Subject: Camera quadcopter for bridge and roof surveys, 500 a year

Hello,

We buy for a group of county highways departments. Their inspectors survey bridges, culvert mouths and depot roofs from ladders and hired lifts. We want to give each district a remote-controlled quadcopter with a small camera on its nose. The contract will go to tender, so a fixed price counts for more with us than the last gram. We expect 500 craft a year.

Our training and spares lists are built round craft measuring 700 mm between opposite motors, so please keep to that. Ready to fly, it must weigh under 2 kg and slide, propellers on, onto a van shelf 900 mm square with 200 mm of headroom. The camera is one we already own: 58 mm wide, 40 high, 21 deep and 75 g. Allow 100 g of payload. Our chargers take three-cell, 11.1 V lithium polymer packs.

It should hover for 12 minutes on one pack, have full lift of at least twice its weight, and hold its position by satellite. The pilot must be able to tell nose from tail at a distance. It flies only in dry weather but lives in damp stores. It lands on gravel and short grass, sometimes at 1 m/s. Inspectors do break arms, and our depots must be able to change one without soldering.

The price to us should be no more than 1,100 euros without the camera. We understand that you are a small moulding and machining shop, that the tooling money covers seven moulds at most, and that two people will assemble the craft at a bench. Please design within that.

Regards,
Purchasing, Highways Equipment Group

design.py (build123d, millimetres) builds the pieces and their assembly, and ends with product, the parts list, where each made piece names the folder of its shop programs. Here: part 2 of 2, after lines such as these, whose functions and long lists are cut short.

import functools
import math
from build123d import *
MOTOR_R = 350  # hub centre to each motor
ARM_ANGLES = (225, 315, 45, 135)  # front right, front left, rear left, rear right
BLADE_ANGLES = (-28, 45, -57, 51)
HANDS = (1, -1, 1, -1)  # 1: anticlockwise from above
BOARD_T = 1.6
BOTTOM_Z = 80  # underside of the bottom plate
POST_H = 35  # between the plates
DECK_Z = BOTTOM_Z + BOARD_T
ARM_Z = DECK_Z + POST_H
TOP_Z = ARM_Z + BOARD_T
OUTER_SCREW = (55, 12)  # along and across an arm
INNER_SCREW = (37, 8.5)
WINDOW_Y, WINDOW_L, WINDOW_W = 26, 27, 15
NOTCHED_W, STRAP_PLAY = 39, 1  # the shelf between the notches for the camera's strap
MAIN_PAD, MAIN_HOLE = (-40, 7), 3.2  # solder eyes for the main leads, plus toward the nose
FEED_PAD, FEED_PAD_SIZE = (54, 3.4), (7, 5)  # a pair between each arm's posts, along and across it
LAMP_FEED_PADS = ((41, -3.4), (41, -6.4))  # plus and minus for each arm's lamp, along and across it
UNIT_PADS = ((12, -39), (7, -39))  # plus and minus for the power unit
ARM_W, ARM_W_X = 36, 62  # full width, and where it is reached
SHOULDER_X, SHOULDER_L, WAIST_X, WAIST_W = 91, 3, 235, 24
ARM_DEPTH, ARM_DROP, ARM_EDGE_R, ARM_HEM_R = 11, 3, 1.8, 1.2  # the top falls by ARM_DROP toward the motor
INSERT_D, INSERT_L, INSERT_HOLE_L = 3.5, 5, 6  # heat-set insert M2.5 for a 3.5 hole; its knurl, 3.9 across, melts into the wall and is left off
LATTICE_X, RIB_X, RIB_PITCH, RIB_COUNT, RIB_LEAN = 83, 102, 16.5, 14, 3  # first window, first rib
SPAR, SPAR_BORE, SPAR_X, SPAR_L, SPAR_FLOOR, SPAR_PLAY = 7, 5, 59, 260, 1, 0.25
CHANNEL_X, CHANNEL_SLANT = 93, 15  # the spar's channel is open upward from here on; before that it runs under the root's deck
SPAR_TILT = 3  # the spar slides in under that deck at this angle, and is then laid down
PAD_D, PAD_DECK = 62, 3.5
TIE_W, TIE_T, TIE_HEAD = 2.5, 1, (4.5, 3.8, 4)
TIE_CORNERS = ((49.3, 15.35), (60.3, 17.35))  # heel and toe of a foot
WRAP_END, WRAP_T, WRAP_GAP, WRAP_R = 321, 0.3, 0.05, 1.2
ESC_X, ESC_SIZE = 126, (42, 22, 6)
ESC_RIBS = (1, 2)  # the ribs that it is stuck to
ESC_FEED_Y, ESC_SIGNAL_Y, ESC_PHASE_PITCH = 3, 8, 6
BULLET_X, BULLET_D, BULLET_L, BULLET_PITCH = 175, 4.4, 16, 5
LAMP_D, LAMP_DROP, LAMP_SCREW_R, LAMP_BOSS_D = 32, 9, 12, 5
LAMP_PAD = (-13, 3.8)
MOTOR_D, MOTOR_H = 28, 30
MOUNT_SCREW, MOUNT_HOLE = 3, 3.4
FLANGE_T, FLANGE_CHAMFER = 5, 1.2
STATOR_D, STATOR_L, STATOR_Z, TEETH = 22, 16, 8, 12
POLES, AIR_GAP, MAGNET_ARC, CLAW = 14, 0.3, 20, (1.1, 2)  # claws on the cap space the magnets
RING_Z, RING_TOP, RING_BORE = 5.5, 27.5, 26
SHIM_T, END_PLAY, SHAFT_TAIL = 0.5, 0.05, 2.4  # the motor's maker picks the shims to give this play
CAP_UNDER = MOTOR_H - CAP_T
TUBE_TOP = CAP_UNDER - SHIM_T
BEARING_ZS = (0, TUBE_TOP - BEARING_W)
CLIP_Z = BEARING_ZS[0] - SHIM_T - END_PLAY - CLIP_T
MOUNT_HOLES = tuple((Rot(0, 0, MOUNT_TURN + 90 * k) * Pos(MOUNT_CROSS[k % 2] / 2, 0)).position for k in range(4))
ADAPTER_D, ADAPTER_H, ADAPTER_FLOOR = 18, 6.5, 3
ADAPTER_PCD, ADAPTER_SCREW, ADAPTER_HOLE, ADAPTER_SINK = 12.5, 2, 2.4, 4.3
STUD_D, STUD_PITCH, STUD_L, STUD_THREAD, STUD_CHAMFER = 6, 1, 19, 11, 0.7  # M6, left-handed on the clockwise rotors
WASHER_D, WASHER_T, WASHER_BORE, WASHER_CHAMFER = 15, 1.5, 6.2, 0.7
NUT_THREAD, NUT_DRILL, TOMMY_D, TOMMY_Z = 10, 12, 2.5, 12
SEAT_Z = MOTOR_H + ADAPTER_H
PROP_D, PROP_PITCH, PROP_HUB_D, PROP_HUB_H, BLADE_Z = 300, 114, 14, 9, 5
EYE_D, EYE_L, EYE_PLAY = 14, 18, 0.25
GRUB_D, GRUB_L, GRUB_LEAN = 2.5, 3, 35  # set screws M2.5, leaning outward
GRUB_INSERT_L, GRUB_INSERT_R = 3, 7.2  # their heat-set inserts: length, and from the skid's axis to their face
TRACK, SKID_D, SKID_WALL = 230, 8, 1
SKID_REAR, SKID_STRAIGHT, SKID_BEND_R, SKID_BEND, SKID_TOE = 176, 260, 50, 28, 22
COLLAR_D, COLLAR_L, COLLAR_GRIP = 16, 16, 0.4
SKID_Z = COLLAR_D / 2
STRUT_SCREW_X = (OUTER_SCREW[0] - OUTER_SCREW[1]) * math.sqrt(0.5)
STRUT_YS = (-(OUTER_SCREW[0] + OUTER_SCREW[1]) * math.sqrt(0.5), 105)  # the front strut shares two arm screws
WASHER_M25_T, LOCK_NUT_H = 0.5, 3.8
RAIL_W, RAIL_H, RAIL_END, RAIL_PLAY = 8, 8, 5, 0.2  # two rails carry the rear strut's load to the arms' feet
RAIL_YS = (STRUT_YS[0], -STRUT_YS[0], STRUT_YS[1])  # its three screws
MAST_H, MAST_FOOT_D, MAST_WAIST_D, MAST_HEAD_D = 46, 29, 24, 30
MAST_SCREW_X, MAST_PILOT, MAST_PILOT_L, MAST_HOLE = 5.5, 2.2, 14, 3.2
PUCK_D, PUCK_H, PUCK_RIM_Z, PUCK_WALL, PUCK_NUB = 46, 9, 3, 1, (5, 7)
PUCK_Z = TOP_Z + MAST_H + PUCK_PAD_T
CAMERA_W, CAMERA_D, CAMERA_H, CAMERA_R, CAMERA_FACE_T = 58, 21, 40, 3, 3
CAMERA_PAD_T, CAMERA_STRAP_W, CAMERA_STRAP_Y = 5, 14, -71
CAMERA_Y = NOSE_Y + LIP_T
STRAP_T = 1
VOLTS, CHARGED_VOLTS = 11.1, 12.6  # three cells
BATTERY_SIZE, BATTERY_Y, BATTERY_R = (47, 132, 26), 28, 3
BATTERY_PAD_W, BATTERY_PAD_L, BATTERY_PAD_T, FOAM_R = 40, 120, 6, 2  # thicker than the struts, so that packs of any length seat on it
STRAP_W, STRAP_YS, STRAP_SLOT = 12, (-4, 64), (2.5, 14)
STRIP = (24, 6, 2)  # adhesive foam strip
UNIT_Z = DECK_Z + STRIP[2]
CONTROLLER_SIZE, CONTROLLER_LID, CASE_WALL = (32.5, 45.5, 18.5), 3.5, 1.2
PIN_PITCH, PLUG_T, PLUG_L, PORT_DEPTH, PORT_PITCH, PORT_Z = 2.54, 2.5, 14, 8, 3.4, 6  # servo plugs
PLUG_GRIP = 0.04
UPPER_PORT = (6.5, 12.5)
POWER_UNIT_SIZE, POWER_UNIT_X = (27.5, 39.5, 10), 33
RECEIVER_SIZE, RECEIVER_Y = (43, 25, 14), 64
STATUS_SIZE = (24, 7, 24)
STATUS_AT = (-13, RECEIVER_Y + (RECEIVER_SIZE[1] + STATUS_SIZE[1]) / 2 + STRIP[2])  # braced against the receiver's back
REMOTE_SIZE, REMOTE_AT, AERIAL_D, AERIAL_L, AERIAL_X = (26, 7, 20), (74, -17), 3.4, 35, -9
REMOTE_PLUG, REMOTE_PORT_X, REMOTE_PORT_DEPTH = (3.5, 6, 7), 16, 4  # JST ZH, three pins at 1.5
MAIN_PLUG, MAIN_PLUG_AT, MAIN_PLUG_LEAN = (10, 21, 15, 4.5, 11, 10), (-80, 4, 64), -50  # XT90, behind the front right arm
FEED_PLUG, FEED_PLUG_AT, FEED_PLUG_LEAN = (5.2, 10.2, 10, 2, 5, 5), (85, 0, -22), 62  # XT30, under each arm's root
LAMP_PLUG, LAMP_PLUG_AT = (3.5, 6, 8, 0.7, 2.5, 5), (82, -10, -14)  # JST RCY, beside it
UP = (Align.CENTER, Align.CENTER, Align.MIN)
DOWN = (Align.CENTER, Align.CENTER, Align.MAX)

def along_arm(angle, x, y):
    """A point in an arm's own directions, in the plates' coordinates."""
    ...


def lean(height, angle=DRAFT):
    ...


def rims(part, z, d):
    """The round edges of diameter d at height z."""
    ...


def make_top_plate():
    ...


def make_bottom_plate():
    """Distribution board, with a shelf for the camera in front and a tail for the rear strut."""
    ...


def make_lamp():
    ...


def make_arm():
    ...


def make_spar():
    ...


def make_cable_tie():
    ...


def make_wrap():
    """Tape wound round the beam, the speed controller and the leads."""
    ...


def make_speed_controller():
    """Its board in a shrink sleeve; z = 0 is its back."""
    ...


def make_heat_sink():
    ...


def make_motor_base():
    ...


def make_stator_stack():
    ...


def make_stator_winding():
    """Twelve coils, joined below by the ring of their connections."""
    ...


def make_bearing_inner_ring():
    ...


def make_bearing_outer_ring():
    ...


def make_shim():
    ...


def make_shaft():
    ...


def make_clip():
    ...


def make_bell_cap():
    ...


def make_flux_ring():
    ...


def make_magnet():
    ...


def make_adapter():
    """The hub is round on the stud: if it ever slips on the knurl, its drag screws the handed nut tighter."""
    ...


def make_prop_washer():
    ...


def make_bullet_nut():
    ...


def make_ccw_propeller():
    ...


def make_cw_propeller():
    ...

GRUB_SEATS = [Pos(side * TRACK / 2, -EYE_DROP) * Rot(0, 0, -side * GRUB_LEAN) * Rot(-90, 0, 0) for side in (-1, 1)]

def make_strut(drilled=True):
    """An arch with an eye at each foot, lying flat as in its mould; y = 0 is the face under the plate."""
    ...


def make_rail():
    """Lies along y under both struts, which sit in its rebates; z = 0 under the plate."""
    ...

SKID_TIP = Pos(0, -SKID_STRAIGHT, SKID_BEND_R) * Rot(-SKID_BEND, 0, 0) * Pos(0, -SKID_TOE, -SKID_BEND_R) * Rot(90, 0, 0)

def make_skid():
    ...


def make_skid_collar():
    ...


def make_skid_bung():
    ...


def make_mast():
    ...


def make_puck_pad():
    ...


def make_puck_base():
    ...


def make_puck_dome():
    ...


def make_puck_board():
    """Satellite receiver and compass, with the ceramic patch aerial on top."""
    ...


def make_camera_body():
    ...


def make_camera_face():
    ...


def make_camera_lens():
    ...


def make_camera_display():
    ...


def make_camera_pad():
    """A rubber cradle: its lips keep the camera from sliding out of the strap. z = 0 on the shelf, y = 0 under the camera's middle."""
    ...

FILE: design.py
def make_camera_strap():
    """Round the camera and through the notches of the nose shelf; z = 0 under the camera."""
    under, half = -CAMERA_PAD_T - BOARD_T, CAMERA_W / 2
    with BuildPart() as strap:
        with BuildSketch(Plane.XZ) as band:
            Polygon((half, CAMERA_H), (-half, CAMERA_H), (-half, 1), (-NOTCHED_W / 2 - 0.4, under), (NOTCHED_W / 2 + 0.4, under), (half, 1), align=None)
            fillet(band.vertices().group_by(Axis.Y)[-1] + band.vertices().group_by(Axis.Y)[1], CAMERA_R)
            inside = band.face()
            offset(amount=STRAP_T)
            add(inside, mode=Mode.SUBTRACT)
        extrude(amount=CAMERA_STRAP_W / 2, both=True)
    return strap.part


# ================================================================ Battery


def make_battery():
    with BuildPart() as battery:
        Box(*BATTERY_SIZE, align=DOWN)
        fillet(battery.edges(), BATTERY_R)
    return battery.part


def make_battery_pad():
    """Grips the pack; z = 0 is its underside."""
    with BuildPart() as pad:
        with BuildSketch():
            RectangleRounded(BATTERY_PAD_W, BATTERY_PAD_L, FOAM_R)
        extrude(amount=BATTERY_PAD_T)
    return pad.part


def make_battery_strap():
    """Round the pack and through two slots of the plate; z = 0 on top of the plate."""
    height = BOARD_T + BATTERY_PAD_T + BATTERY_SIZE[2]
    with BuildPart() as strap:
        with BuildSketch(Plane.XZ) as band:
            Rectangle(BATTERY_SIZE[0], height, align=(Align.CENTER, Align.MAX))
            fillet(band.vertices().group_by(Axis.Y)[0], BATTERY_R)
            fillet(band.vertices().group_by(Axis.Y)[-1], 0.5)
            inside = band.face()
            offset(amount=STRAP_T)
            add(inside, mode=Mode.SUBTRACT)
        extrude(amount=STRAP_W / 2, both=True)
    return strap.part


def plug_half(size, way):
    """One half of a two-pole plug, above or below z = 0; two chamfers key it, on an XT plug at its minus pole. The upper has the pins, the lower their sockets."""
    thick, width, length, pin, pitch, reach = size
    with BuildPart() as half:
        with BuildSketch() as outline:
            Rectangle(thick, width)
            chamfer(outline.vertices().group_by(Axis.Y)[-1], thick / 4)
        extrude(amount=way * length)
        with GridLocations(0, pitch, 1, 2):
            Cylinder(pin / 2, reach, align=DOWN, mode=Mode.ADD if way > 0 else Mode.SUBTRACT)
    return half.part


def make_battery_plug():
    return plug_half(MAIN_PLUG, 1)


def make_battery_socket():
    return plug_half(MAIN_PLUG, -1)


def make_feed_plug():
    return plug_half(FEED_PLUG, 1)


def make_feed_socket():
    return plug_half(FEED_PLUG, -1)


def make_lamp_plug():
    return plug_half(LAMP_PLUG, 1)


def make_lamp_socket():
    return plug_half(LAMP_PLUG, -1)


def make_bullet_connector():
    with BuildPart() as bullet:
        Cylinder(BULLET_D / 2, BULLET_L, rotation=(0, 90, 0))
        chamfer(bullet.edges().filter_by(GeomType.CIRCLE), 0.8)
    return bullet.part


# ================================================================ Avionics


def plug_outline(pins, grip=0):
    """A servo plug's section; two chamfers key it."""
    with BuildSketch() as outline:
        Rectangle(PLUG_T + grip, pins * PIN_PITCH + grip)
        chamfer(outline.vertices().group_by(Axis.X)[-1], 0.6)
    return outline.sketch


def make_signal_plug(pins=3):
    """z = 0 at the mouth of its port."""
    outline = plug_outline(pins, PLUG_GRIP)
    with BuildPart() as plug:
        extrude(Pos(0, 0, -PORT_DEPTH) * outline, amount=PLUG_L, dir=(0, 0, 1))
    return plug.part


def make_data_plug():
    return make_signal_plug(4)


def remote_outline(grip=0):
    with BuildSketch() as outline:
        Rectangle(REMOTE_PLUG[0] + grip, REMOTE_PLUG[1] + grip)
        chamfer(outline.vertices().group_by(Axis.X)[-1], 0.8)
    return outline.sketch


def make_remote_plug():
    """z = 0 at the mouth of its port."""
    outline = remote_outline(PLUG_GRIP)
    with BuildPart() as plug:
        extrude(Pos(0, 0, -REMOTE_PORT_DEPTH) * outline, amount=REMOTE_PLUG[2], dir=(0, 0, 1))
    return plug.part


def port(x, y, z, heading, flat=False):
    """A port's mouth, with z pointing out of it along heading."""
    return Pos(x, y, z) * Rot(0, 0, heading + 90) * Rot(90, 0, 0) * Rot(0, 0, 90 * flat)


# The flight controller's ports are those of a Naza-M, each row from the craft's left: M1 to M4 drive the motors, X2 takes the serial channels,
# X3 the 5 V and battery sense, LED the status lamp and EXP the power unit's data lead
MOTOR_PORTS = {name: port((3.5 - k) * PORT_PITCH, -CONTROLLER_SIZE[1] / 2, PORT_Z, -90) for k, name in enumerate(("M1", "M2", "M3", "M4", "M5", "M6", "F1", "F2"))}
INPUT_PORTS = {name: port((3.5 - k) * PORT_PITCH, CONTROLLER_SIZE[1] / 2, PORT_Z, 90) for k, name in enumerate(("A", "E", "T", "R", "U", "X1", "X2", "X3"))}
DATA_PORTS = {name: port(side * UPPER_PORT[0], CONTROLLER_SIZE[1] / 2, UPPER_PORT[1], 90, True) for name, side in (("LED", 1), ("EXP", -1))}
PUCK_PORT = port(POWER_UNIT_SIZE[0] / 2, -8, POWER_UNIT_SIZE[2] / 2, 0, True)  # faces the open side between two arms
REMOTE_PORT = Pos(REMOTE_PORT_X, 0, RECEIVER_SIZE[2])  # 3.3 V, from the receiver's own regulator
RECEIVER_PORTS = [port(RECEIVER_SIZE[0] / 2, (k - 2.5) * PORT_PITCH, RECEIVER_SIZE[2] / 2, 0) for k in range(6)]


def make_controller_case():
    width, length, height = CONTROLLER_SIZE
    signal, data = plug_outline(3), plug_outline(4)
    with BuildPart() as case:
        with BuildSketch():
            RectangleRounded(width, length, 2)
        extrude(amount=height - CONTROLLER_LID)
        with Locations((0, 0, CASE_WALL)):
            Box(width - 2 * CASE_WALL, length - 2 * (PORT_DEPTH + CASE_WALL), height, align=UP, mode=Mode.SUBTRACT)
        for place, outline in [(p, signal) for p in (MOTOR_PORTS | INPUT_PORTS).values()] + [(p, data) for p in DATA_PORTS.values()]:
            extrude(place * outline, amount=PORT_DEPTH, dir=-Plane(place).z_dir, mode=Mode.SUBTRACT)
    return case.part


def make_controller_lid():
    with BuildPart() as lid:
        with BuildSketch(Plane.XY.offset(CONTROLLER_SIZE[2] - CONTROLLER_LID)):
            RectangleRounded(*CONTROLLER_SIZE[:2], 2)
        extrude(amount=CONTROLLER_LID)
        chamfer(lid.edges().group_by(Axis.Z)[-1], 1.5)
        with Locations((0, 0, CONTROLLER_SIZE[2] - CASE_WALL)):
            Box(CONTROLLER_SIZE[0] - 5, CONTROLLER_SIZE[1] - 5, CONTROLLER_LID, align=DOWN, mode=Mode.SUBTRACT)
    return lid.part


def make_controller_board():
    """Processor, barometer, and the damped block of gyroscopes and accelerometers."""
    with BuildPart() as board:
        with Locations((0, 0, CASE_WALL)):
            Box(CONTROLLER_SIZE[0] - 2 * CASE_WALL, CONTROLLER_SIZE[1] - 2 * (PORT_DEPTH + CASE_WALL), BOARD_T, align=UP)
        with Locations((0, 0, CASE_WALL + BOARD_T)):
            with Locations((-5, 0)):
                Box(16, 20, 9, align=UP)
            with Locations((9, 5)):
                Box(10, 10, 1.4, align=UP)
            with Locations((9, -7)):
                Box(5, 3, 1, align=UP)
    return board.part


def make_power_unit():
    data = plug_outline(4)
    with BuildPart() as unit:
        Box(*POWER_UNIT_SIZE, align=UP)
        fillet(unit.edges().filter_by(Axis.Z), 2)
        chamfer(unit.edges().group_by(Axis.Z)[-1], 1)
        extrude(PUCK_PORT * data, amount=PORT_DEPTH, dir=(-1, 0, 0), mode=Mode.SUBTRACT)
    return unit.part


def make_receiver():
    signal, remote = plug_outline(3), remote_outline()
    with BuildPart() as receiver:
        Box(*RECEIVER_SIZE, align=UP)
        fillet(receiver.edges().filter_by(Axis.Z), 2)
        chamfer(receiver.edges().group_by(Axis.Z)[-1], 1)
        for place in RECEIVER_PORTS:
            extrude(place * signal, amount=PORT_DEPTH, dir=(-1, 0, 0), mode=Mode.SUBTRACT)
        extrude(REMOTE_PORT * remote, amount=REMOTE_PORT_DEPTH, dir=(0, 0, -1), mode=Mode.SUBTRACT)
    return receiver.part


def make_status_lamp():
    """Stands on edge, its window toward the pilot."""
    with BuildPart() as lamp:
        Box(*STATUS_SIZE, align=UP)
        fillet(lamp.edges().filter_by(Axis.Y), 2)
        with Locations((0, STATUS_SIZE[1] / 2, STATUS_SIZE[2] / 2)):
            Box(7, 1, 7, mode=Mode.SUBTRACT)
        with Locations((0, 0, STATUS_SIZE[2])):
            Box(7.5, 2.5, 10, mode=Mode.SUBTRACT)  # micro USB set-up socket
    return lamp.part


def make_remote_receiver():
    with BuildPart() as remote:
        Box(*REMOTE_SIZE)
        fillet(remote.edges().filter_by(Axis.Y), 2)
    return remote.part


def make_aerial():
    with BuildPart() as aerial:
        with Locations((AERIAL_X, 0, REMOTE_SIZE[2] / 2)):
            Cylinder(AERIAL_D / 2, AERIAL_L, align=UP)
        fillet(aerial.edges().group_by(Axis.Z)[-1], 1)
    return aerial.part


def make_foam_strip():
    with BuildPart() as strip:
        Box(*STRIP, align=UP)
    return strip.part


# ================================================================ Standard fasteners


def make_screw(d, length, head_d, head_h, key, dome=0, point=None):
    """The head stands on z = 0. key: across the flats of its socket, or 0 for a cross recess."""
    with BuildPart() as screw:
        Cylinder(d / 2, length, align=DOWN)
        chamfer(rims(screw, -length, d), point or 0.12 * d)
        Cylinder(head_d / 2, head_h, align=UP)
        fillet(rims(screw, head_h, head_d), dome or 0.1 * d)
        with BuildSketch(Plane.XY.offset(head_h)):
            if key:
                RegularPolygon(key / 2, 6, major_radius=False)
            else:
                Rectangle(0.8 * d, 0.2 * d)
                Rectangle(0.2 * d, 0.8 * d)
        extrude(amount=-0.55 * head_h, mode=Mode.SUBTRACT)
    return screw.part


def make_plate_screw():
    return make_screw(2.5, 6, 4.7, 1.4, 1.5, dome=1.2)


def make_strut_screw():
    return make_screw(2.5, 16, 4.5, 2.5, 2)


def make_motor_screw():
    return make_screw(3, 8, 5.7, 1.65, 2, dome=1.4)


def make_adapter_screw():
    return make_screw(2, 6, 3.8, 2, 1.5)


def make_board_screw():
    return make_screw(2.2, 6.5, 4.2, 1.8, 0, dome=0.8, point=0.8)


def make_mast_screw():
    return make_screw(2.9, 13, 5.5, 2.4, 0, dome=1, point=1.1)


def make_set_screw():
    with BuildPart() as screw:
        Cylinder(GRUB_D / 2, GRUB_L, align=DOWN)
        chamfer(rims(screw, -GRUB_L, GRUB_D), 0.3)
        with BuildSketch():
            RegularPolygon(0.65, 6, major_radius=False)
        extrude(amount=-1.2, mode=Mode.SUBTRACT)
    return screw.part


def make_insert(length=INSERT_L):
    with BuildPart() as insert:
        Cylinder(INSERT_D / 2, length, align=DOWN)
        Hole(1.25)
    return insert.part


def make_eye_insert():
    return make_insert(GRUB_INSERT_L)


def make_strut_washer():
    with BuildPart() as washer:
        Cylinder(3, WASHER_M25_T, align=UP)
        Hole(2.7 / 2)
    return washer.part


def make_lock_nut():
    with BuildPart() as nut:
        with BuildSketch():
            RegularPolygon(2.5, 6, major_radius=False)
        extrude(amount=LOCK_NUT_H - 1.3)
        Cylinder(2.35, LOCK_NUT_H, align=UP)
        Hole(1.25)
    return nut.part


# ================================================================ Places

FLIP = Rot(180, 0, 0)
ARMS = [Pos(0, 0, ARM_Z) * Rot(0, 0, angle) for angle in ARM_ANGLES]
MOTORS = [arm * Pos(MOTOR_R, 0, -ARM_DROP) for arm in ARMS]
ROTORS = [Pos(motor.position) * Rot(0, 0, angle) for motor, angle in zip(MOTORS, BLADE_ANGLES)]
ESC = Pos(ESC_X, 0, -ARM_DEPTH - STRIP[2])
ESC_STRIPS = [Pos(RIB_X + k * RIB_PITCH, 0, -ARM_DEPTH - STRIP[2]) * Rot(0, 0, 90) for k in ESC_RIBS]
LAMPS = [arm * Pos(MOTOR_R, 0, -LAMP_DROP) * FLIP for arm in ARMS]
TOP_SEATS = [Pos(x, side * y) for x, y in (OUTER_SCREW, INNER_SCREW) for side in (-1, 1)]
FOOT_SEATS = [Pos(OUTER_SCREW[0], side * OUTER_SCREW[1], -POST_H) * FLIP for side in (-1, 1)]
STRUTS = [Pos(0, y, BOTTOM_Z) * Rot(90, 0, 0) for y in STRUT_YS]
RAILS = [Pos(side * STRUT_SCREW_X, 0, BOTTOM_Z) for side in (-1, 1)]
NUT_SEATS = [rail * Pos(0, STRUT_YS[1], BOARD_T) for rail in RAILS]
SKIDS = [Pos(side * TRACK / 2, SKID_REAR, SKID_Z) for side in (-1, 1)]
COLLAR_YS = (STRUT_YS[0] - (EYE_L + COLLAR_L) / 2, STRUT_YS[1] + (EYE_L + COLLAR_L) / 2)
CAMERA = Pos(0, CAMERA_Y, DECK_Z + CAMERA_PAD_T)
PUCK = Pos(0, 0, PUCK_Z)
BATTERY = Pos(0, BATTERY_Y, BOTTOM_Z - BATTERY_PAD_T)
MAIN_PAIR = Pos(*MAIN_PLUG_AT) * Rot(0, MAIN_PLUG_LEAN, 0)
FEED_PAIR = Pos(*FEED_PLUG_AT) * Rot(0, FEED_PLUG_LEAN, 0)
FEED_KEY = Rot(0, 0, 180)  # an XT30 has its square side, the plus pole, at the red lead
LAMP_PAIR = Pos(*LAMP_PLUG_AT) * Rot(0, 90, 0)
CONTROLLER = Pos(0, 0, UNIT_Z)
POWER_UNIT = Pos(POWER_UNIT_X, 0, UNIT_Z)
RECEIVER = Pos(0, RECEIVER_Y, UNIT_Z)
STATUS = Pos(*STATUS_AT, UNIT_Z)
REMOTE = ARMS[1] * Pos(REMOTE_AT[0], ARM_W / 2 + STRIP[2] + REMOTE_SIZE[1] / 2 - lean(POST_H / 4), REMOTE_AT[1])
STRIPS = [place * Pos(0, way * (size[1] - STRIP[1] - 1) / 2, -STRIP[2])
          for place, size in ((CONTROLLER, CONTROLLER_SIZE), (POWER_UNIT, POWER_UNIT_SIZE), (RECEIVER, RECEIVER_SIZE)) for way in (-1, 1)]
STRIPS += [STATUS * Pos(0, 0, -STRIP[2]), REMOTE * Pos(0, -REMOTE_SIZE[1] / 2, (REMOTE_SIZE[2] - STRIP[1]) / 2 - 1) * Rot(90, 0, 0)]
STRIPS += [STATUS * Pos(0, -STATUS_SIZE[1] / 2, RECEIVER_SIZE[2] - STRIP[1] / 2 - 1) * Rot(90, 0, 0)]
SIGNAL_PLUGS = [CONTROLLER * MOTOR_PORTS[name] for name in ("M1", "M2", "M3", "M4")] + [CONTROLLER * INPUT_PORTS[name] for name in ("X2", "X3")] + [RECEIVER * RECEIVER_PORTS[5]]
DATA_PLUGS = [CONTROLLER * DATA_PORTS[name] for name in ("LED", "EXP")] + [POWER_UNIT * PUCK_PORT]
BULLET_Z = -ARM_DEPTH - BULLET_D / 2
BULLETS = [Pos(BULLET_X, k * BULLET_PITCH, BULLET_Z) for k in (-1, 0, 1)]

# ================================================================ Harness

MAIN_WIRE, FEED_WIRE, PHASE_WIRE, UNIT_WIRE, LAMP_WIRE = 4.2, 3, 2, 1.6, 1.2  # silicone wire, 12, 16, 18, 22 and 26 AWG
RIBBON, DATA_WIRE, PUCK_WIRE = 1.2, 2.4, 3  # one core of a flat servo lead; sheathed leads of four cores
TIES = [arm * Pos(0, 0, FEED_WIRE + TIE_W / 2 - POST_H) * Rot(180 * (k % 2), 0, 0) for k, arm in enumerate(ARMS)]
X, Y, Z = Vector(1, 0, 0), Vector(0, 1, 0), Vector(0, 0, 1)


def stop(place, at, way):
    """A point of a lead and its direction there, from place's coordinates."""
    plane = Plane(place)
    return plane.from_local_coords(Vector(at)), (plane.from_local_coords(Vector(way)) - plane.origin).normalized()


def into(plug):
    return stop(plug, (0, 0, PLUG_L - PORT_DEPTH), -Z)


def out_of(plug):
    return stop(plug, (0, 0, PLUG_L - PORT_DEPTH), Z)


def lead(d, colour, *stops):
    return {"d": d, "finish": f"{colour} plastic", "through": [["frame", [round(v, 2) for v in at], [round(v, 3) for v in Vector(way).normalized()]] for at, way in stops]}


def ribbon(*stops):
    """A flat lead of three cores, on edge, in the order of a Naza-M's pins from below: signal, supply and return."""
    return [lead(RIBBON, colour, *[(Vector(at) + k * RIBBON * (Y if Vector(way) == Z else Z), way) for at, way in stops]) for k, colour in ((-1, "orange"), (0, "red"), (1, "brown"))]


def pole(pair, size, side, half):
    """Where a lead meets the back of a plug (half 1) or its socket (half -1), heading from socket to plug."""
    return stop(pair, (0, side * size[4] / 2, half * size[2]), Z)


def back(end):
    return end[0], -end[1]


ESC_ENDS, ESC_Z = [ESC_X + way * ESC_SIZE[0] / 2 for way in (-1, 1)], -ARM_DEPTH - STRIP[2] - ESC_SIZE[2] / 2
RUN_Z, TIE_X = -ARM_DEPTH - PHASE_WIRE / 2 - 0.1, TIE_CORNERS[1][0] + TIE_T


def supply_leads(arm):
    """From the plate's pads to the two sockets under the arm's root, and from their plugs to the speed controller and the lamp."""
    at, feed, lamp = functools.partial(stop, arm), arm * FEED_PAIR, arm * LAMP_PAIR
    for side, colour, pad in zip((1, -1), ("red", "black"), LAMP_FEED_PADS):
        y, z = side * FEED_PAD[1], FEED_WIRE / 2 - POST_H
        yield lead(FEED_WIRE, colour, at((FEED_PAD[0], y, z), X), at((TIE_X, y, z), X), pole(feed, FEED_PLUG, side, -1))
        yield lead(FEED_WIRE, colour, pole(feed, FEED_PLUG, side, 1), at((ESC_ENDS[0], side * ESC_FEED_Y, ESC_Z), X))
        step, z = side * LAMP_WIRE / 2, LAMP_WIRE / 2 - POST_H
        yield lead(LAMP_WIRE, colour, at((*pad, z), X), *[at((x, step - 6.1, z), X) for x in (TIE_CORNERS[0][0] - TIE_T, TIE_X)],
                   at((TIE_X + 6, step - 8.5, -25), (1, -0.5, 8)), pole(lamp, LAMP_PLUG, side, -1))
        yield lead(LAMP_WIRE, colour, pole(lamp, LAMP_PLUG, side, 1), *[at((x, -12, step - 14.5), X) for x in ESC_ENDS],
                   *[at((BULLET_X + way * BULLET_L / 2, step - 8.6, RUN_Z), X) for way in (-1, 1)], *[at((x, step - 4.4, RUN_Z), X) for x in (WAIST_X - 20, WRAP_END)],
                   at((MOTOR_R + LAMP_PAD[0], side * LAMP_PAD[1], -LAMP_DROP - BOARD_T - LAMP_WIRE / 2), X))


def phase_leads(arm, hand):
    """Three phases through bullet connectors to the motor. Straight through, it turns anticlockwise; on the clockwise arms the first two are crossed."""
    at = functools.partial(stop, arm)
    for phase, k, colour in zip((-1, 0, 1), (-1, 0, 1) if hand > 0 else (0, -1, 1), ("yellow", "black", "red")):
        bullet, y, start, end = arm * BULLETS[k + 1], k * PHASE_WIRE, (ESC_ENDS[1], phase * ESC_PHASE_PITCH, ESC_Z), (BULLET_X - BULLET_L / 2, k * BULLET_PITCH, BULLET_Z)
        over = (Vector(start) + Vector(end)) / 2 + Z * (k - phase) * 0.6 * PHASE_WIRE
        yield lead(PHASE_WIRE, colour, at(start, X), at(over, (2, k - phase, 0.3)), at(end, X))
        yield lead(PHASE_WIRE, ("yellow", "black", "red")[k + 1], stop(bullet, (BULLET_L / 2, 0, 0), X), at((WAIST_X - 20, y, RUN_Z), X), at((WRAP_END - 1, y, RUN_Z), X),
                   at((WRAP_END + 7, y, RUN_Z + 3.4), (1, 0, 1)), at((MOTOR_R - STATOR_D / 2 + 1, y, RING_Z - ARM_DROP), (1, 0, 1)))


def signal_lead(k):
    """From arm k's port on the flight controller, between the posts, to its speed controller. M1's lead passes under M2's and M3's, and M3's over M2's."""
    port_z = UNIT_Z + PORT_Z
    way = ([((12, -39, port_z - 3), -Y), ((3, -48, port_z - 2), -X), ((-13, -40, port_z + 2), (-3, 3, 1)), ((-26, -32, port_z + 6), -X)],
           [((15, -36, port_z + 2), X), ((27, -33, port_z + 5), X)],
           [((12, -43, port_z + 6), (3, 0, 1)), ((20, -33, port_z + 9), Y), ((21, 12, port_z + 7), Y)],
           [((-9, -37, port_z + 3), (-3, 0, 1)), ((-20, -26, port_z + 8), Y), ((-21, 12, port_z + 7), Y)])[k]
    at = functools.partial(stop, ARMS[k])
    return ribbon(out_of(SIGNAL_PLUGS[k]), *way, at((OUTER_SCREW[0], 0, -18), X), at((SHOULDER_X, ESC_SIGNAL_Y, -14), X), at((ESC_ENDS[0], ESC_SIGNAL_Y, ESC_Z), X))


def hub_leads():
    bows = {"red": (((-57, -6, 102), (-5, 1, 1)), ((-80, -5, 106), (-7, -1, -1)), ((-98, -4, 87), (0, 1, -5))),
            "black": (((-59, 13, 104), (-7, 2, 2)), ((-82, 14, 106), (-8, -2, -2)), ((-97, 9, 84), (1, 0, -12)))}
    for side, colour in ((-1, "red"), (1, "black")):
        y = side * MAIN_PLUG[4] / 2
        yield lead(MAIN_WIRE, colour, ((MAIN_PAD[0], side * MAIN_PAD[1], DECK_Z), Z), *bows[colour], back(pole(MAIN_PAIR, MAIN_PLUG, side, 1)))
        yield lead(MAIN_WIRE, colour, back(pole(MAIN_PAIR, MAIN_PLUG, side, -1)), ((-52, y + 3, 50), (7, 0, 1)), stop(BATTERY, (-BATTERY_SIZE[0] / 2, y - 18, -BATTERY_SIZE[2] / 2), X))
    for (x, y), colour, port_x in zip(UNIT_PADS, ("red", "black"), (-6, -9)):
        yield lead(UNIT_WIRE, colour, ((x, y, DECK_Z + UNIT_WIRE / 2), (1, 1, 0)), stop(POWER_UNIT, (port_x, -POWER_UNIT_SIZE[1] / 2, POWER_UNIT_SIZE[2] / 2), Y))
    rear = lambda x: stop(POWER_UNIT, (x, POWER_UNIT_SIZE[1] / 2, POWER_UNIT_SIZE[2] / 2), Y)
    yield from ribbon(rear(-9), ((13, 41, 87), -X), ((-3, 41, 87), -X), into(SIGNAL_PLUGS[5]))  # 5 V and battery sense
    yield lead(DATA_WIRE, "black", rear(-3), ((17, 41, 93), (-6, 0, 1)), ((4, 40, 95), -X), into(DATA_PLUGS[1]))
    yield lead(PUCK_WIRE, "black", stop(PUCK, (0, PUCK_D / 2 + PUCK_NUB[1], PUCK_RIM_Z), Y), stop(PUCK, (0, 43, -6), (0, 1, -2)), ((1, WINDOW_Y + 1, TOP_Z), (1, -1, -3)),
               ((12, 19, 107), (5, -3, -1)), ((53, 14, 97), (5, 0, -1)), ((64, 3, 92), (0, -4, -1)), into(DATA_PLUGS[2]))
    yield lead(DATA_WIRE, "black", stop(STATUS, (STATUS_SIZE[0] / 2, 0, 18), X), ((9, 72, 103), -Y), ((7, 44, 101), (0, -6, -1)), into(DATA_PLUGS[0]))
    yield from ribbon(out_of(SIGNAL_PLUGS[6]), ((44, 88, 102), (-1, 2, 2)), ((28, 84, 110), (-4, -3, 0)), ((4, 66, 108), (-1, -1, 0)), ((-9, 46, 99), (0, -3, -2)), into(SIGNAL_PLUGS[4]))  # serial channels
    yield from ribbon(stop(RECEIVER * REMOTE_PORT, (0, 0, REMOTE_PLUG[2] - REMOTE_PORT_DEPTH), Z), ((17, 56, 108), -Y), ((19, 36, 102), (1, -4, -1)), ((25, 16, 100.5), (1, -4, -0.3)),
                      ((34, -4, 100), (2, -3, 0)), stop(REMOTE, (-REMOTE_SIZE[0] / 2, 0, 0), X))  # 3.3 V and the remote receiver's data


# ================================================================ Joins and order of assembly


def copies(name, k=0, count=1):
    """The names of arm k's copies of a piece that each arm has count of."""
    return [f"{name}-{k * count + n + 1}" for n in range(count)]


def one(name, k):
    return copies(name, k)[0]


def lamp_of(k):
    return one(("Red lamp", "White lamp")[k // 2], k % 2)


def wrap_of(k):
    return one(("Red wrap", "White wrap")[k // 2], k % 2)


def handed(k):
    """Rotor k's adapter, propeller and nut."""
    return [one(name, k // 2) for name in (("Adapter", "CCW propeller", "Bullet nut"), ("Left-hand adapter", "CW propeller", "Left-hand nut"))[k % 2]]


def stator_copies(k):
    return [*[one(name, k) for name in ("Motor base", "Stator stack", "Stator winding")], *copies("Bearing outer ring", k, 2)]


def bell_copies(k):
    return [*[one(name, k) for name in ("Bell cap", "Shaft", "Clip", "Flux ring")], *copies("Bearing inner ring", k, 2), *copies("Shim", k, 2), *copies("Magnet", k, POLES)]


def rotor_copies(k):
    return [*bell_copies(k), *handed(k), one("Prop washer", k), *copies("Adapter screw", k, 4)]


def esc_strips(k):
    return copies("Foam strip", 0, len(STRIPS) + 2 * k + 2)[-2:]


def arm_joins(k):
    arm = one("Arm", k)
    return [*[[insert, arm, "press"] for insert in copies("Insert", k, 6)],  # knurled, and melted in
            [one("Spar", k), arm, "glue"], [wrap_of(k), arm, "glue"], [one("Cable tie", k), arm, "tie"],
            [one("Heat sink", k), one("Speed controller", k), "glue"],  # by its maker, with thermal adhesive
            *[[strip, other, "glue"] for strip in esc_strips(k) for other in (arm, one("Speed controller", k))]]


def put(names, way, travel=40):
    return {"put": [names] if isinstance(names, str) else names, "from": [round(v, 4) for v in way], "travel": travel}


def mate(name, pair, size):
    """A plug comes up from below until it faces its socket, and is pushed home."""
    return {"put": [name], "path": [[round(v, 3) for v in move] for move in (Plane(pair).z_dir * (size[5] + 0.5), Plane(pair).x_dir * 40)]}


def eye_steps(name, strut):
    return [put(copy, Plane(STRUTS[strut] * seat).z_dir, 10) for copy, seat in zip(copies(name, strut, 2), GRUB_SEATS)]


def spar_step(k):
    """The spar slides in over the edge of its channel's floor, and is laid down about that edge."""
    depth = ARM_DEPTH - SPAR_FLOOR
    edge = Plane(ARMS[k] * Pos(CHANNEL_X + lean(depth, CHANNEL_SLANT), 0, -depth) * Rot(0, -SPAR_TILT, 0))
    at, axis = ([round(v, 4) for v in vector] for vector in (edge.origin, -edge.y_dir))
    return {**put(one("Spar", k), edge.x_dir, SPAR_L), "turn": {"at": at, "axis": axis, "angle": SPAR_TILT}}

def arm_group(k):
    inserts = copies("Insert", k, 6)
    return {"group": f"arm {k + 1}", "steps": [
        {"put": copies("Arm", k)}, put(inserts[:4], Z), put(inserts[4:], -Z), spar_step(k),
        put(stator_copies(k) + bell_copies(k), Z), put(copies("Motor screw", k, 4), -Z), put(handed(k)[0], Z), put(copies("Adapter screw", k, 4), Z),
        put(lamp_of(k), -Z), put(copies("Board screw", k, 2), -Z),
        put(esc_strips(k), -Z), put([one("Speed controller", k), one("Heat sink", k)], -Z), put(copies("Bullet connector", k, 3), -Z)]}


def arm_steps(k):
    """The arm drops into its peg holes and is screwed at once; then its plugs go into the plate's sockets."""
    return [put(f"@arm {k + 1}", Z, 60), put(f"Plate screw-{4 * len(TOP_SEATS) + k + 1}", -Z), {"put": [one("Cable tie", k)], "in_place": "tied"},
            mate(one("Feed plug", k), ARMS[k] * FEED_PAIR, FEED_PLUG), mate(one("Lamp plug", k), ARMS[k] * LAMP_PAIR, LAMP_PLUG)]


if __name__ == "__main__":
    arm, insert, spar, wrap, lamp, speed_controller = make_arm(), make_insert(), make_spar(), make_wrap(), make_lamp(), make_speed_controller()
    motor_base, stator_stack, stator_winding = make_motor_base(), make_stator_stack(), make_stator_winding()
    outer_ring, inner_ring, shim, shaft, clip = make_bearing_outer_ring(), make_bearing_inner_ring(), make_shim(), make_shaft(), make_clip()
    bell_cap, flux_ring, magnet, adapter = make_bell_cap(), make_flux_ring(), make_magnet(), make_adapter()
    prop_washer, bullet_nut, cable_tie, heat_sink, rail = make_prop_washer(), make_bullet_nut(), make_cable_tie(), make_heat_sink(), make_rail()
    feed_plug, feed_socket, lamp_plug, lamp_socket = make_feed_plug(), make_feed_socket(), make_lamp_plug(), make_lamp_socket()
    strut, eye_insert, skid, collar, bung = make_strut(), make_eye_insert(), make_skid(), make_skid_collar(), make_skid_bung()
    plate_screw, strut_screw, motor_screw, adapter_screw = make_plate_screw(), make_strut_screw(), make_motor_screw(), make_adapter_screw()
    board_screw, mast_screw, set_screw, strut_washer, lock_nut = make_board_screw(), make_mast_screw(), make_set_screw(), make_strut_washer(), make_lock_nut()
    strap, strip, signal_plug, data_plug, bullet = make_battery_strap(), make_foam_strip(), make_signal_plug(), make_data_plug(), make_bullet_connector()

    assembly = Compound(children=[
        Pos(0, 0, BOTTOM_Z) * make_bottom_plate(),  # Bottom plate-1
        Pos(0, 0, ARM_Z) * make_top_plate(),  # Top plate-1
        *[a * arm for a in ARMS],  # Arm
        *[a * seat * insert for a in ARMS for seat in TOP_SEATS + FOOT_SEATS],  # Insert
        *[a * Pos(SPAR_X, 0, SPAR_FLOOR + SPAR / 2 - ARM_DEPTH) * spar for a in ARMS],  # Spar
        *[a * wrap for a in ARMS[:2]],  # Red wrap
        *[a * wrap for a in ARMS[2:]],  # White wrap
        *[a * seat * Pos(0, 0, BOARD_T) * plate_screw for a in ARMS for seat in TOP_SEATS],  # Plate screw
        *[a * seat * Pos(0, 0, BOARD_T) * plate_screw for a in ARMS for seat in FOOT_SEATS if abs((a * seat).position.X) > STRUT_SCREW_X + 1],  # Plate screw
        *[place * cable_tie for place in TIES],  # Cable tie
        *[a * FEED_PAIR * FEED_KEY * feed_socket for a in ARMS],  # Feed socket
        *[a * FEED_PAIR * FEED_KEY * feed_plug for a in ARMS],  # Feed plug
        *[a * LAMP_PAIR * lamp_socket for a in ARMS],  # Lamp socket
        *[a * LAMP_PAIR * lamp_plug for a in ARMS],  # Lamp plug
        *[a * ESC * speed_controller for a in ARMS],  # Speed controller
        *[a * ESC * heat_sink for a in ARMS],  # Heat sink
        *[a * place * bullet for a in ARMS for place in BULLETS],  # Bullet connector
        *[place * lamp for place in LAMPS[:2]],  # Red lamp
        *[place * lamp for place in LAMPS[2:]],  # White lamp
        *[place * Pos(0, side * LAMP_SCREW_R, BOARD_T) * board_screw for place in LAMPS for side in (-1, 1)],  # Board screw
        *[m * motor_base for m in MOTORS],  # Motor base
        *[m * Pos(hole) * Pos(0, 0, -PAD_DECK) * FLIP * motor_screw for m in MOTORS for hole in MOUNT_HOLES],  # Motor screw
        *[m * Pos(0, 0, STATOR_Z) * stator_stack for m in MOTORS],  # Stator stack
        *[m * Pos(0, 0, STATOR_Z) * stator_winding for m in MOTORS],  # Stator winding
        *[m * Pos(0, 0, z) * outer_ring for m in MOTORS for z in BEARING_ZS],  # Bearing outer ring
        *[r * Pos(0, 0, z) * inner_ring for r in ROTORS for z in BEARING_ZS],  # Bearing inner ring
        *[r * Pos(0, 0, z) * shim for r in ROTORS for z in (BEARING_ZS[0] - SHIM_T, TUBE_TOP)],  # Shim
        *[r * shaft for r in ROTORS],  # Shaft
        *[r * Pos(0, 0, CLIP_Z) * clip for r in ROTORS],  # Clip
        *[r * bell_cap for r in ROTORS],  # Bell cap
        *[r * flux_ring for r in ROTORS],  # Flux ring
        *[r * Rot(0, 0, 360 * k / POLES) * Pos(0, 0, STATOR_Z) * magnet for r in ROTORS for k in range(POLES)],  # Magnet
        *[r * Pos(0, 0, MOTOR_H) * adapter for r in ROTORS[0::2]],  # Adapter
        *[r * Pos(0, 0, MOTOR_H) * adapter for r in ROTORS[1::2]],  # Left-hand adapter
        *[r * Rot(0, 0, 45 + 90 * k) * Pos(ADAPTER_PCD / 2, 0, MOTOR_H + ADAPTER_FLOOR) * adapter_screw for r in ROTORS for k in range(4)],  # Adapter screw
        *[r * Pos(0, 0, SEAT_Z) * make_ccw_propeller() for r in ROTORS[0::2]],  # CCW propeller
        *[r * Pos(0, 0, SEAT_Z) * make_cw_propeller() for r in ROTORS[1::2]],  # CW propeller
        *[r * Pos(0, 0, SEAT_Z + PROP_HUB_H) * prop_washer for r in ROTORS],  # Prop washer
        *[r * Pos(0, 0, SEAT_Z + PROP_HUB_H + WASHER_T) * bullet_nut for r in ROTORS[0::2]],  # Bullet nut
        *[r * Pos(0, 0, SEAT_Z + PROP_HUB_H + WASHER_T) * bullet_nut for r in ROTORS[1::2]],  # Left-hand nut
        *[place * strut for place in STRUTS],  # Strut
        *[place * seat * Pos(0, 0, GRUB_INSERT_R) * eye_insert for place in STRUTS for seat in GRUB_SEATS],  # Eye insert
        *[place * rail for place in RAILS],  # Rail
        *[place * Pos(0, y, -RAIL_H) * FLIP * strut_screw for y in RAIL_YS for place in RAILS],  # Strut screw
        *[seat * strut_washer for seat in NUT_SEATS],  # Strut washer
        *[seat * Pos(0, 0, WASHER_M25_T) * lock_nut for seat in NUT_SEATS],  # Lock nut
        *[place * skid for place in SKIDS],  # Skid
        *[place * seat * Pos(0, 0, SKID_D / 2 + GRUB_L) * set_screw for place in STRUTS for seat in GRUB_SEATS],  # Set screw
        *[Pos(side * TRACK / 2, y, SKID_Z) * Rot(90, 0, 0) * collar for y in COLLAR_YS for side in (-1, 1)],  # Skid collar
        *[place * end * bung for end in (SKID_TIP, Rot(-90, 0, 0)) for place in SKIDS],  # Skid bung
        Pos(0, 0, TOP_Z) * make_mast(),  # Mast-1
        *[Pos(side * MAST_SCREW_X, 0, ARM_Z) * FLIP * mast_screw for side in (-1, 1)],  # Mast screw
        Pos(0, 0, TOP_Z + MAST_H) * make_puck_pad(),  # Puck pad-1
        PUCK * make_puck_base(),  # Puck base-1
        PUCK * make_puck_board(),  # Puck board-1
        PUCK * make_puck_dome(),  # Puck dome-1
        Pos(0, CAMERA_Y + CAMERA_D / 2, DECK_Z) * make_camera_pad(),  # Camera pad-1
        CAMERA * make_camera_body(),  # Camera body-1
        CAMERA * make_camera_face(),  # Camera face-1
        CAMERA * make_camera_lens(),  # Camera lens-1
        CAMERA * make_camera_display(),  # Camera display-1
        Pos(0, CAMERA_STRAP_Y, DECK_Z + CAMERA_PAD_T) * make_camera_strap(),  # Camera strap-1
        BATTERY * make_battery_pad(),  # Battery pad-1
        BATTERY * make_battery(),  # Battery-1
        *[Pos(0, y, DECK_Z) * strap for y in STRAP_YS],  # Battery strap
        MAIN_PAIR * make_battery_plug(),  # Battery plug-1
        MAIN_PAIR * make_battery_socket(),  # Battery socket-1
        *[place * strip for place in STRIPS],  # Foam strip
        *[a * place * strip for a in ARMS for place in ESC_STRIPS],  # Foam strip
        CONTROLLER * make_controller_case(),  # Controller case-1
        CONTROLLER * make_controller_board(),  # Controller board-1
        CONTROLLER * make_controller_lid(),  # Controller lid-1
        POWER_UNIT * make_power_unit(),  # Power unit-1
        RECEIVER * make_receiver(),  # Receiver-1
        STATUS * make_status_lamp(),  # Status lamp-1
        REMOTE * make_remote_receiver(),  # Remote receiver-1
        REMOTE * make_aerial(),  # Aerial-1
        *[place * signal_plug for place in SIGNAL_PLUGS],  # Signal plug
        *[place * data_plug for place in DATA_PLUGS],  # Data plug
        RECEIVER * REMOTE_PORT * make_remote_plug(),  # Remote plug-1
    ])

    MOTOR = "brushless outrunner motor 2216, 900 KV, 0.19 ohm, 11.1 V 20 A 220 W, balanced"
    ESC_UNIT = "brushless speed controller 30 A, 2 to 4 cells, programmed for multirotors, synchronous, with heat sink and thermal cut-back"
    CONTROLLER_UNIT = "flight controller with gyroscopes, accelerometers and barometer, 5 V 0.6 W"
    PUCK_UNIT = "satellite receiver and compass puck 46 mm, 5 V 0.3 W"
    CAMERA_UNIT = "action camera 58 x 40 x 21 with its own cell"
    REMOTE_UNIT = "remote receiver 2.4 GHz, 3.3 V 0.1 W"
    MAIN_PLUG_UNIT = "keyed XT90 plug and socket, 90 A"
    FEED_PLUG_UNIT = "keyed XT30 plug and socket, 20 A, 30 A in bursts"
    LAMP_PLUG_UNIT = "keyed JST RCY plug and socket, 2 pins, 3 A"
    ROTOR_NAMES = ("front right rotor", "front left rotor", "rear left rotor", "rear right rotor")
    FULL_RPM, FULL_THRUST = 6500, 11.5  # the speed on 11.1 V; the thrust on a charged pack
    # On the left-hand adapter and nut these are M6-LH, listed without their hand
    STUD = {"male": True, "d": STUD_D, "pitch": STUD_PITCH, "from": [0, 0, ADAPTER_H + STUD_L], "to": [0, 0, ADAPTER_H + STUD_L - STUD_THREAD]}
    NUT = {"male": False, "d": STUD_D, "pitch": STUD_PITCH, "from": [0, 0, 0], "to": [0, 0, NUT_THREAD]}
    MOUNT_THREADS = [{"male": False, "d": MOUNT_SCREW, "pitch": 0.5, "from": [hole.X, hole.Y, 0], "to": [hole.X, hole.Y, FLANGE_T]} for hole in MOUNT_HOLES]
    CAP_THREADS = [{"male": False, "d": ADAPTER_SCREW, "pitch": 0.4, "from": [x, y, MOTOR_H], "to": [x, y, CAP_UNDER]} for x, y in (along_arm(45 + 90 * k, ADAPTER_PCD / 2, 0) for k in range(4))]

    product = {
        "name": "700 mm camera quadcopter",
        "yearly": 500,
        "pieces": {
            "Bottom plate": {"folder": "bottom_plate", "material": "FR4", "finish": "black plastic"},
            "Top plate": {"folder": "top_plate", "material": "FR4", "finish": "black plastic"},
            "Red lamp": {"folder": "red_lamp", "material": "FR4", "finish": "white plastic"},
            "White lamp": {"folder": "white_lamp", "material": "FR4", "finish": "white plastic"},
            "Arm": {"folder": "arm", "material": "PA6-GF30", "finish": "black plastic"},
            "CCW propeller": {"folder": "ccw_propeller", "material": "PA6-GF30", "finish": "#2b2a29 plastic"},
            "CW propeller": {"folder": "cw_propeller", "material": "PA6-GF30", "finish": "#2b2a29 plastic"},
            "Strut": {"folder": "strut", "material": "PA6-GF30", "finish": "white plastic"},
            "Rail": {"folder": "rail", "material": "aluminium 6061-T6", "finish": "black anodised"},
            "Adapter": {"folder": "adapter", "material": "aluminium 7075-T6", "finish": "black anodised", "threads": [STUD]},
            "Left-hand adapter": {"folder": "left_hand_adapter", "material": "aluminium 7075-T6", "finish": "black anodised", "threads": [STUD]},
            "Prop washer": {"folder": "prop_washer", "material": "aluminium 6061-T6", "finish": "black anodised"},
            "Bullet nut": {"folder": "bullet_nut", "material": "aluminium 6061-T6", "finish": "black anodised", "threads": [NUT]},
            "Left-hand nut": {"folder": "left_hand_nut", "material": "aluminium 6061-T6", "finish": "black anodised", "threads": [NUT]},
            "Skid": {"folder": "skid", "material": "aluminium 6063-T6", "finish": "grey anodised"},
            "Skid collar": {"folder": "skid_collar", "material": "rubber EPDM", "finish": "black rubber"},
            "Skid bung": {"folder": "skid_bung", "material": "TPE", "finish": "black plastic"},
            "Mast": {"folder": "mast", "material": "mahogany", "finish": "mahogany"},
            "Camera pad": {"folder": "camera_pad", "material": "rubber EPDM", "finish": "black rubber"},
            "Battery pad": {"folder": "battery_pad", "material": "foam", "finish": "black rubber"},
            "Spar": {"bought": "pultruded carbon tube 7 x 7, bore 5, 260 long", "material": "carbon fibre", "finish": "black plastic", "grams": 12},
            "Red wrap": {"bought": "vinyl tape 19 mm, red", "material": "PVC", "finish": "#d8142d plastic", "flexible": True, "grams": 7},
            "White wrap": {"bought": "vinyl tape 19 mm, white", "material": "PVC", "finish": "#f4efe2 plastic", "flexible": True, "grams": 7},
            "Motor base": {"bought": MOTOR, "material": "aluminium", "finish": "black anodised", "grams": 8, "threads": MOUNT_THREADS},
            "Stator stack": {"bought": MOTOR, "material": "electrical steel", "finish": "steel", "grams": 20},
            "Stator winding": {"bought": MOTOR, "material": "copper", "finish": "copper", "grams": 13},
            "Bearing outer ring": {"bought": MOTOR, "material": "steel", "finish": "steel", "grams": 0.8},
            "Bearing inner ring": {"bought": MOTOR, "material": "steel", "finish": "steel", "grams": 0.3},
            "Bell cap": {"bought": MOTOR, "material": "aluminium", "finish": "black anodised", "grams": 5, "threads": CAP_THREADS},
            "Flux ring": {"bought": MOTOR, "material": "steel", "finish": "black paint", "grams": 14.5},
            "Magnet": {"bought": MOTOR, "material": "neodymium", "finish": "nickel", "grams": 0.85},
            "Shaft": {"bought": MOTOR, "material": "stainless steel", "finish": "stainless steel", "grams": 3.4},
            "Shim": {"bought": MOTOR, "material": "brass", "finish": "brass", "grams": 0.05},
            "Clip": {"bought": MOTOR, "material": "spring steel", "finish": "blackened steel", "grams": 0.1},
            "Speed controller": {"bought": ESC_UNIT, "material": "FR4", "finish": "black plastic", "grams": 12},
            "Heat sink": {"bought": ESC_UNIT, "material": "aluminium", "finish": "black anodised", "grams": 3},
            "Insert": {"bought": "INSERT M2.5x5"},
            "Eye insert": {"bought": "INSERT M2.5x3"},
            "Plate screw": {"bought": "ISO7380 M2.5x6", "finish": "blackened steel"},
            "Motor screw": {"bought": "ISO7380 M3x8", "finish": "blackened steel"},
            "Adapter screw": {"bought": "ISO4762 M2x6", "finish": "blackened steel"},
            "Strut screw": {"bought": "ISO4762 M2.5x16", "finish": "blackened steel"},
            "Strut washer": {"bought": "ISO7089 M2.5"},
            "Lock nut": {"bought": "nylon-insert lock nut M2.5, 5 across flats, 3.8 high", "material": "steel", "finish": "zinc steel", "grams": 0.3,
                         "threads": [{"male": False, "d": 2.5, "pitch": 0.45, "from": [0, 0, 0], "to": [0, 0, LOCK_NUT_H]}]},
            "Set screw": {"bought": "ISO4026 M2.5x3", "finish": "blackened steel"},
            "Board screw": {"bought": "TAPPING 2.2x6.5"},
            "Mast screw": {"bought": "TAPPING 2.9x13", "material": "stainless steel 316"},  # not magnetic, for the compass
            "Bullet connector": {"bought": "gold bullet plug and socket 3.5 mm in a sleeve, 40 A", "material": "brass", "finish": "black rubber", "grams": 1},
            "Cable tie": {"bought": "nylon cable tie 2.5 x 140, cut flush", "material": "PA6", "finish": "#d9d4c8 plastic", "flexible": True, "grams": 0.3},
            "Battery": {"bought": "lithium polymer battery 3S, 11.1 V, 5000 mAh, 30C", "material": "lithium polymer", "finish": "#1c1c20 plastic", "grams": 360},
            "Battery strap": {"bought": "hook-and-loop strap 12 x 200", "material": "fabric", "finish": "black fabric", "flexible": True, "grams": 2},
            "Battery plug": {"bought": MAIN_PLUG_UNIT, "material": "PA6", "finish": "black plastic", "grams": 7},
            "Battery socket": {"bought": MAIN_PLUG_UNIT, "material": "PA6", "finish": "black plastic", "grams": 7},
            "Feed plug": {"bought": FEED_PLUG_UNIT, "material": "PA6", "finish": "black plastic", "grams": 1},
            "Feed socket": {"bought": FEED_PLUG_UNIT, "material": "PA6", "finish": "black plastic", "grams": 1},
            "Lamp plug": {"bought": LAMP_PLUG_UNIT, "material": "PA6", "finish": "#b01824 plastic", "grams": 0.3},
            "Lamp socket": {"bought": LAMP_PLUG_UNIT, "material": "PA6", "finish": "#b01824 plastic", "grams": 0.3},
            "Camera body": {"bought": CAMERA_UNIT, "material": "PC", "finish": "dark grey plastic", "grams": 60},
            "Camera face": {"bought": CAMERA_UNIT, "material": "PC", "finish": "#b9b4b0 paint", "grams": 6},
            "Camera lens": {"bought": CAMERA_UNIT, "material": "glass", "finish": "black plastic", "grams": 8},
            "Camera display": {"bought": CAMERA_UNIT, "material": "glass", "finish": "#4a4a46 plastic", "grams": 1},
            "Camera strap": {"bought": "hook-and-loop strap 14 x 250", "material": "fabric", "finish": "#dcc9a0 plastic", "flexible": True, "grams": 3},
            "Controller case": {"bought": CONTROLLER_UNIT, "material": "ABS", "finish": "black plastic", "grams": 9},
            "Controller board": {"bought": CONTROLLER_UNIT, "material": "FR4", "finish": "green plastic", "grams": 15},
            "Controller lid": {"bought": CONTROLLER_UNIT, "material": "ABS", "finish": "dark grey plastic", "grams": 3},
            "Puck base": {"bought": PUCK_UNIT, "material": "ABS", "finish": "white plastic", "grams": 2},
            "Puck board": {"bought": PUCK_UNIT, "material": "FR4", "finish": "green plastic", "grams": 17},
            "Puck dome": {"bought": PUCK_UNIT, "material": "ABS", "finish": "white plastic", "grams": 2},
            "Puck pad": {"bought": "adhesive foam disc 24 x 1", "material": "foam", "finish": "black rubber", "grams": 0.2},
            "Power unit": {"bought": "power module, 7.4 to 26 V in, 5 V 3 A out, with low-voltage protection", "material": "ABS", "finish": "black plastic", "grams": 24},
            "Receiver": {"bought": "radio receiver 2.4 GHz with serial output and a 3.3 V port for a remote receiver, 5 V 0.3 W", "material": "ABS", "finish": "black plastic", "grams": 10},
            "Remote receiver": {"bought": REMOTE_UNIT, "material": "ABS", "finish": "black plastic", "grams": 3},
            "Aerial": {"bought": REMOTE_UNIT, "material": "PC", "finish": "light grey plastic", "grams": 0.3},
            "Status lamp": {"bought": "status LED module with USB socket, 5 V 1 W", "material": "ABS", "finish": "#b01824 plastic", "grams": 10},
            "Foam strip": {"bought": "adhesive foam strip 24 x 6 x 2", "material": "foam", "finish": "grey rubber", "grams": 0.1},
            "Signal plug": {"bought": "keyed servo plug, 3 pins at 2.54", "material": "PA6", "finish": "black plastic", "grams": 0.4},
            "Data plug": {"bought": "keyed data plug, 4 pins at 2.54", "material": "PA6", "finish": "black plastic", "grams": 0.5},
            "Remote plug": {"bought": "keyed JST ZH plug, 3 pins at 1.5", "material": "PA6", "finish": "white plastic", "grams": 0.1},
        },
        "bodies": {"frame": ["Bottom plate-1"], **{name: rotor_copies(k) for k, name in enumerate(ROTOR_NAMES)}},
        "joints": [{"name": name, "type": "hinge", "on": "frame", "moves": name, "at": list(motor.position), "axis": [0, 0, hand]}
                   for name, motor, hand in zip(ROTOR_NAMES, MOTORS, HANDS)],
        # Direct drive, 0.0106 N m/A. Hover takes 4.4 N a rotor: 4,200 rpm and 0.075 N m. Full throttle on 11.1 V gives 6,500 rpm, 0.18 N m at 17.5 A, and 10.5 N.
        "drives": [{"joint": name, "by": [one("Stator stack", k), copies("Magnet", k, POLES)[0]], "rated": 0.12, "peak": 0.18, "speed": FULL_RPM * 6, "brake": False}
                   for k, name in enumerate(ROTOR_NAMES)],
        "tools": [{"on": "Camera pad-1", "at": list((CAMERA * Pos(0, CAMERA_D / 2, CAMERA_H / 2)).position), "payload_kg": 0.1}],
        "balances": True,
        # Every screw in a metal thread goes in with medium thread locker, but for the two in lock nuts
        "joins": [
            *[join for k in range(4) for join in arm_joins(k)],
            *[[one("Eye insert", n), one("Strut", n // 2), "press"] for n in range(4)],  # knurled, and melted in
            *[[one(name, n), one("Skid", n % 2), "press"] for name in ("Skid collar", "Skid bung") for n in range(4)],
            *[[one("Foam strip", n), other, "glue"] for n, unit in enumerate(["Controller case-1"] * 2 + ["Power unit-1"] * 2 + ["Receiver-1"] * 2 + ["Status lamp-1"])
              for other in (unit, "Bottom plate-1")],
            ["Foam strip-8", "Arm-2", "glue"], ["Foam strip-8", "Remote receiver-1", "glue"], ["Foam strip-9", "Receiver-1", "glue"], ["Foam strip-9", "Status lamp-1", "glue"],
            ["Puck pad-1", "Mast-1", "glue"], ["Puck pad-1", "Puck base-1", "glue"],
            ["Camera face-1", "Camera body-1", "glue"], ["Camera lens-1", "Camera face-1", "glue"], ["Camera display-1", "Camera face-1", "glue"],
            ["Camera pad-1", "Bottom plate-1", "glue"], ["Camera strap-1", "Camera body-1", "tie"], ["Camera strap-1", "Bottom plate-1", "tie"],
            ["Battery pad-1", "Bottom plate-1", "glue"], *[[name, "Battery-1", "tie"] for name in copies("Battery strap", 0, 2)],
            *[[plug, unit, "press"] for plug, unit in zip(copies("Signal plug", 0, 7), ["Controller case-1"] * 6 + ["Receiver-1"])], ["Remote plug-1", "Receiver-1", "press"],
            *[[plug, unit, "press"] for plug, unit in zip(copies("Data plug", 0, 3), ["Controller case-1"] * 2 + ["Power unit-1"])],
        ],
        # Battery rail: 3S pack, 11.1 V (12.6 full, 15 milliohm), good for 150 A; through the XT90 plug (90 A), the only hard disconnect, into the bottom plate.
        #   Hover takes 17 A in all. The most is full throttle on a charged pack, which sags to 11.5 V: with 0.21 ohm in motor, controller and leads,
        #   each rotor settles at 6,760 rpm and 19 A (motor 20 A, its plug 20 A, its controller 30 A), 78 A in all.
        #   On the plate each arm has a 30 A fuse, each lamp (0.12 A at most) one of 0.5 A and the power unit one of 3 A.
        #   As is usual on such craft, the pack has no cut-off and its main leads no fuse.
        #   Each speed controller drives its motor's three phases and finds the rotor from the idle phase: there is no encoder and no brake.
        #   It loses 1 W in hover and 2.2 W at most, through a heat sink that stands out of the wrap.
        # 5 V rail: power unit, 3 A. A ribbon takes it, with the battery sense, to the flight controller, which warns of a flat pack and then lands,
        #   and feeds the receiver and the status lamp through their leads; the puck hangs on the power unit's data port.
        # 3.3 V rail: the receiver's own regulator, 30 mA, on its small port for the remote receiver.
        # Signals: remote receiver to receiver, receiver to flight controller (serial), flight controller to each speed controller (400 Hz pulses).
        # The motors stop on the stick command or when those pulses fail. The camera runs on its own cell.
        # Each sheathed lead carries its supply, return and signal cores, and is drawn as one round cable
        "cables": [*[c for a, hand in zip(ARMS, HANDS) for c in (*supply_leads(a), *phase_leads(a, hand))], *[c for k in range(4) for c in signal_lead(k)], *hub_leads()],
        # All leads are soldered to the bare plate, and to each arm's units on the bench; from there on everything plugs together.
        "order": [
            *map(arm_group, range(4)),
            *[{"group": f"strut {s + 1}", "steps": [{"put": copies("Strut", s)}, *eye_steps("Eye insert", s)]} for s in range(2)],
            {"put": ["Bottom plate-1"]}, put(copies("Feed socket", 0, 4) + copies("Lamp socket", 0, 4), Z),
            put(copies("Foam strip", 0, 7), Z, 15), put(["Controller case-1", "Controller board-1", "Controller lid-1"], Z), put("Power unit-1", Z),
            *[step for k in range(4) for step in arm_steps(k)],
            put("@strut 1", -Z, 90), put("@strut 2", -Z, 90), put(copies("Rail", 0, 2), -Z), put(copies("Strut screw", 0, 6), -Z),
            put(copies("Strut washer", 0, 2), Z), put(copies("Lock nut", 0, 2), Z),
            put("Battery pad-1", -Z), put("Battery-1", -Z), {"put": copies("Battery strap", 0, 2), "in_place": "threaded"},
            put(copies("Signal plug", 0, 4), -Y, 12), put(["Signal plug-5", "Signal plug-6", "Data plug-1", "Data plug-2"], Y, 12),
            put("Receiver-1", Z), put("Foam strip-9", Y, 15), put("Status lamp-1", (Y + Z).normalized()), put("Signal plug-7", X, 9),
            put("Foam strip-8", Plane(ARMS[1]).y_dir), put(["Remote receiver-1", "Aerial-1"], Plane(ARMS[1]).y_dir, 15), put("Remote plug-1", Z, 10),
            {"group": "top", "steps": [{"put": ["Top plate-1"]}, put("Mast-1", Z), put(copies("Mast screw", 0, 2), -Z)]},
            put("@top", Z), put(copies("Plate screw", 0, 16), Z), put("Puck pad-1", Z), put(["Puck base-1", "Puck board-1", "Puck dome-1"], Z),
            put("Data plug-3", X, 12),  # the puck's lead, passed down through the rear window and out at the side
            # Here, on a bench supply and without propellers, each motor's direction is checked; only then are its bullet connectors taped in.
            *[{"put": [wrap_of(k)], "in_place": "wound"} for k in range(4)],
            *[step for n in range(2) for step in (
                {"group": f"skid {n + 1}", "steps": [{"put": [one("Skid", n)]}, put(one("Skid collar", n), Y, 270), put(one("Skid bung", n), Plane(SKID_TIP).z_dir)]},
                put(f"@skid {n + 1}", -Y, 270), put(one("Skid collar", n + 2), Y, 70), put(one("Skid bung", n + 2), Y))],
            *eye_steps("Set screw", 0), *eye_steps("Set screw", 1),
            put("Camera pad-1", Z), put(["Camera body-1", "Camera face-1", "Camera lens-1", "Camera display-1"], Z, 60), {"put": ["Camera strap-1"], "in_place": "wound"},
            put([handed(k)[1] for k in range(4)], Z), put(copies("Prop washer", 0, 4), Z), put([handed(k)[2] for k in range(4)], Z),
            put(["Battery plug-1", "Battery socket-1"], -X),
        ],
        "show": [{"light": True, "seconds": 0.5},
                 *[{"move": dict(zip(ROTOR_NAMES, turns)), "seconds": seconds, "steady": True}
                   for turns, seconds in (((360,) * 4, 1.5), ((1440,) * 4, 1.5), ((2880, 2160, 2880, 2160), 1.25), ((3600, 2880, 4320, 3600), 1.25))]],
        "spec": {"grams": 1700, "volts": VOLTS, "loads": [{"on": one("Motor base", k), "newtons": FULL_THRUST, "way": [0, 0, 1]} for k in range(4)]},
    }
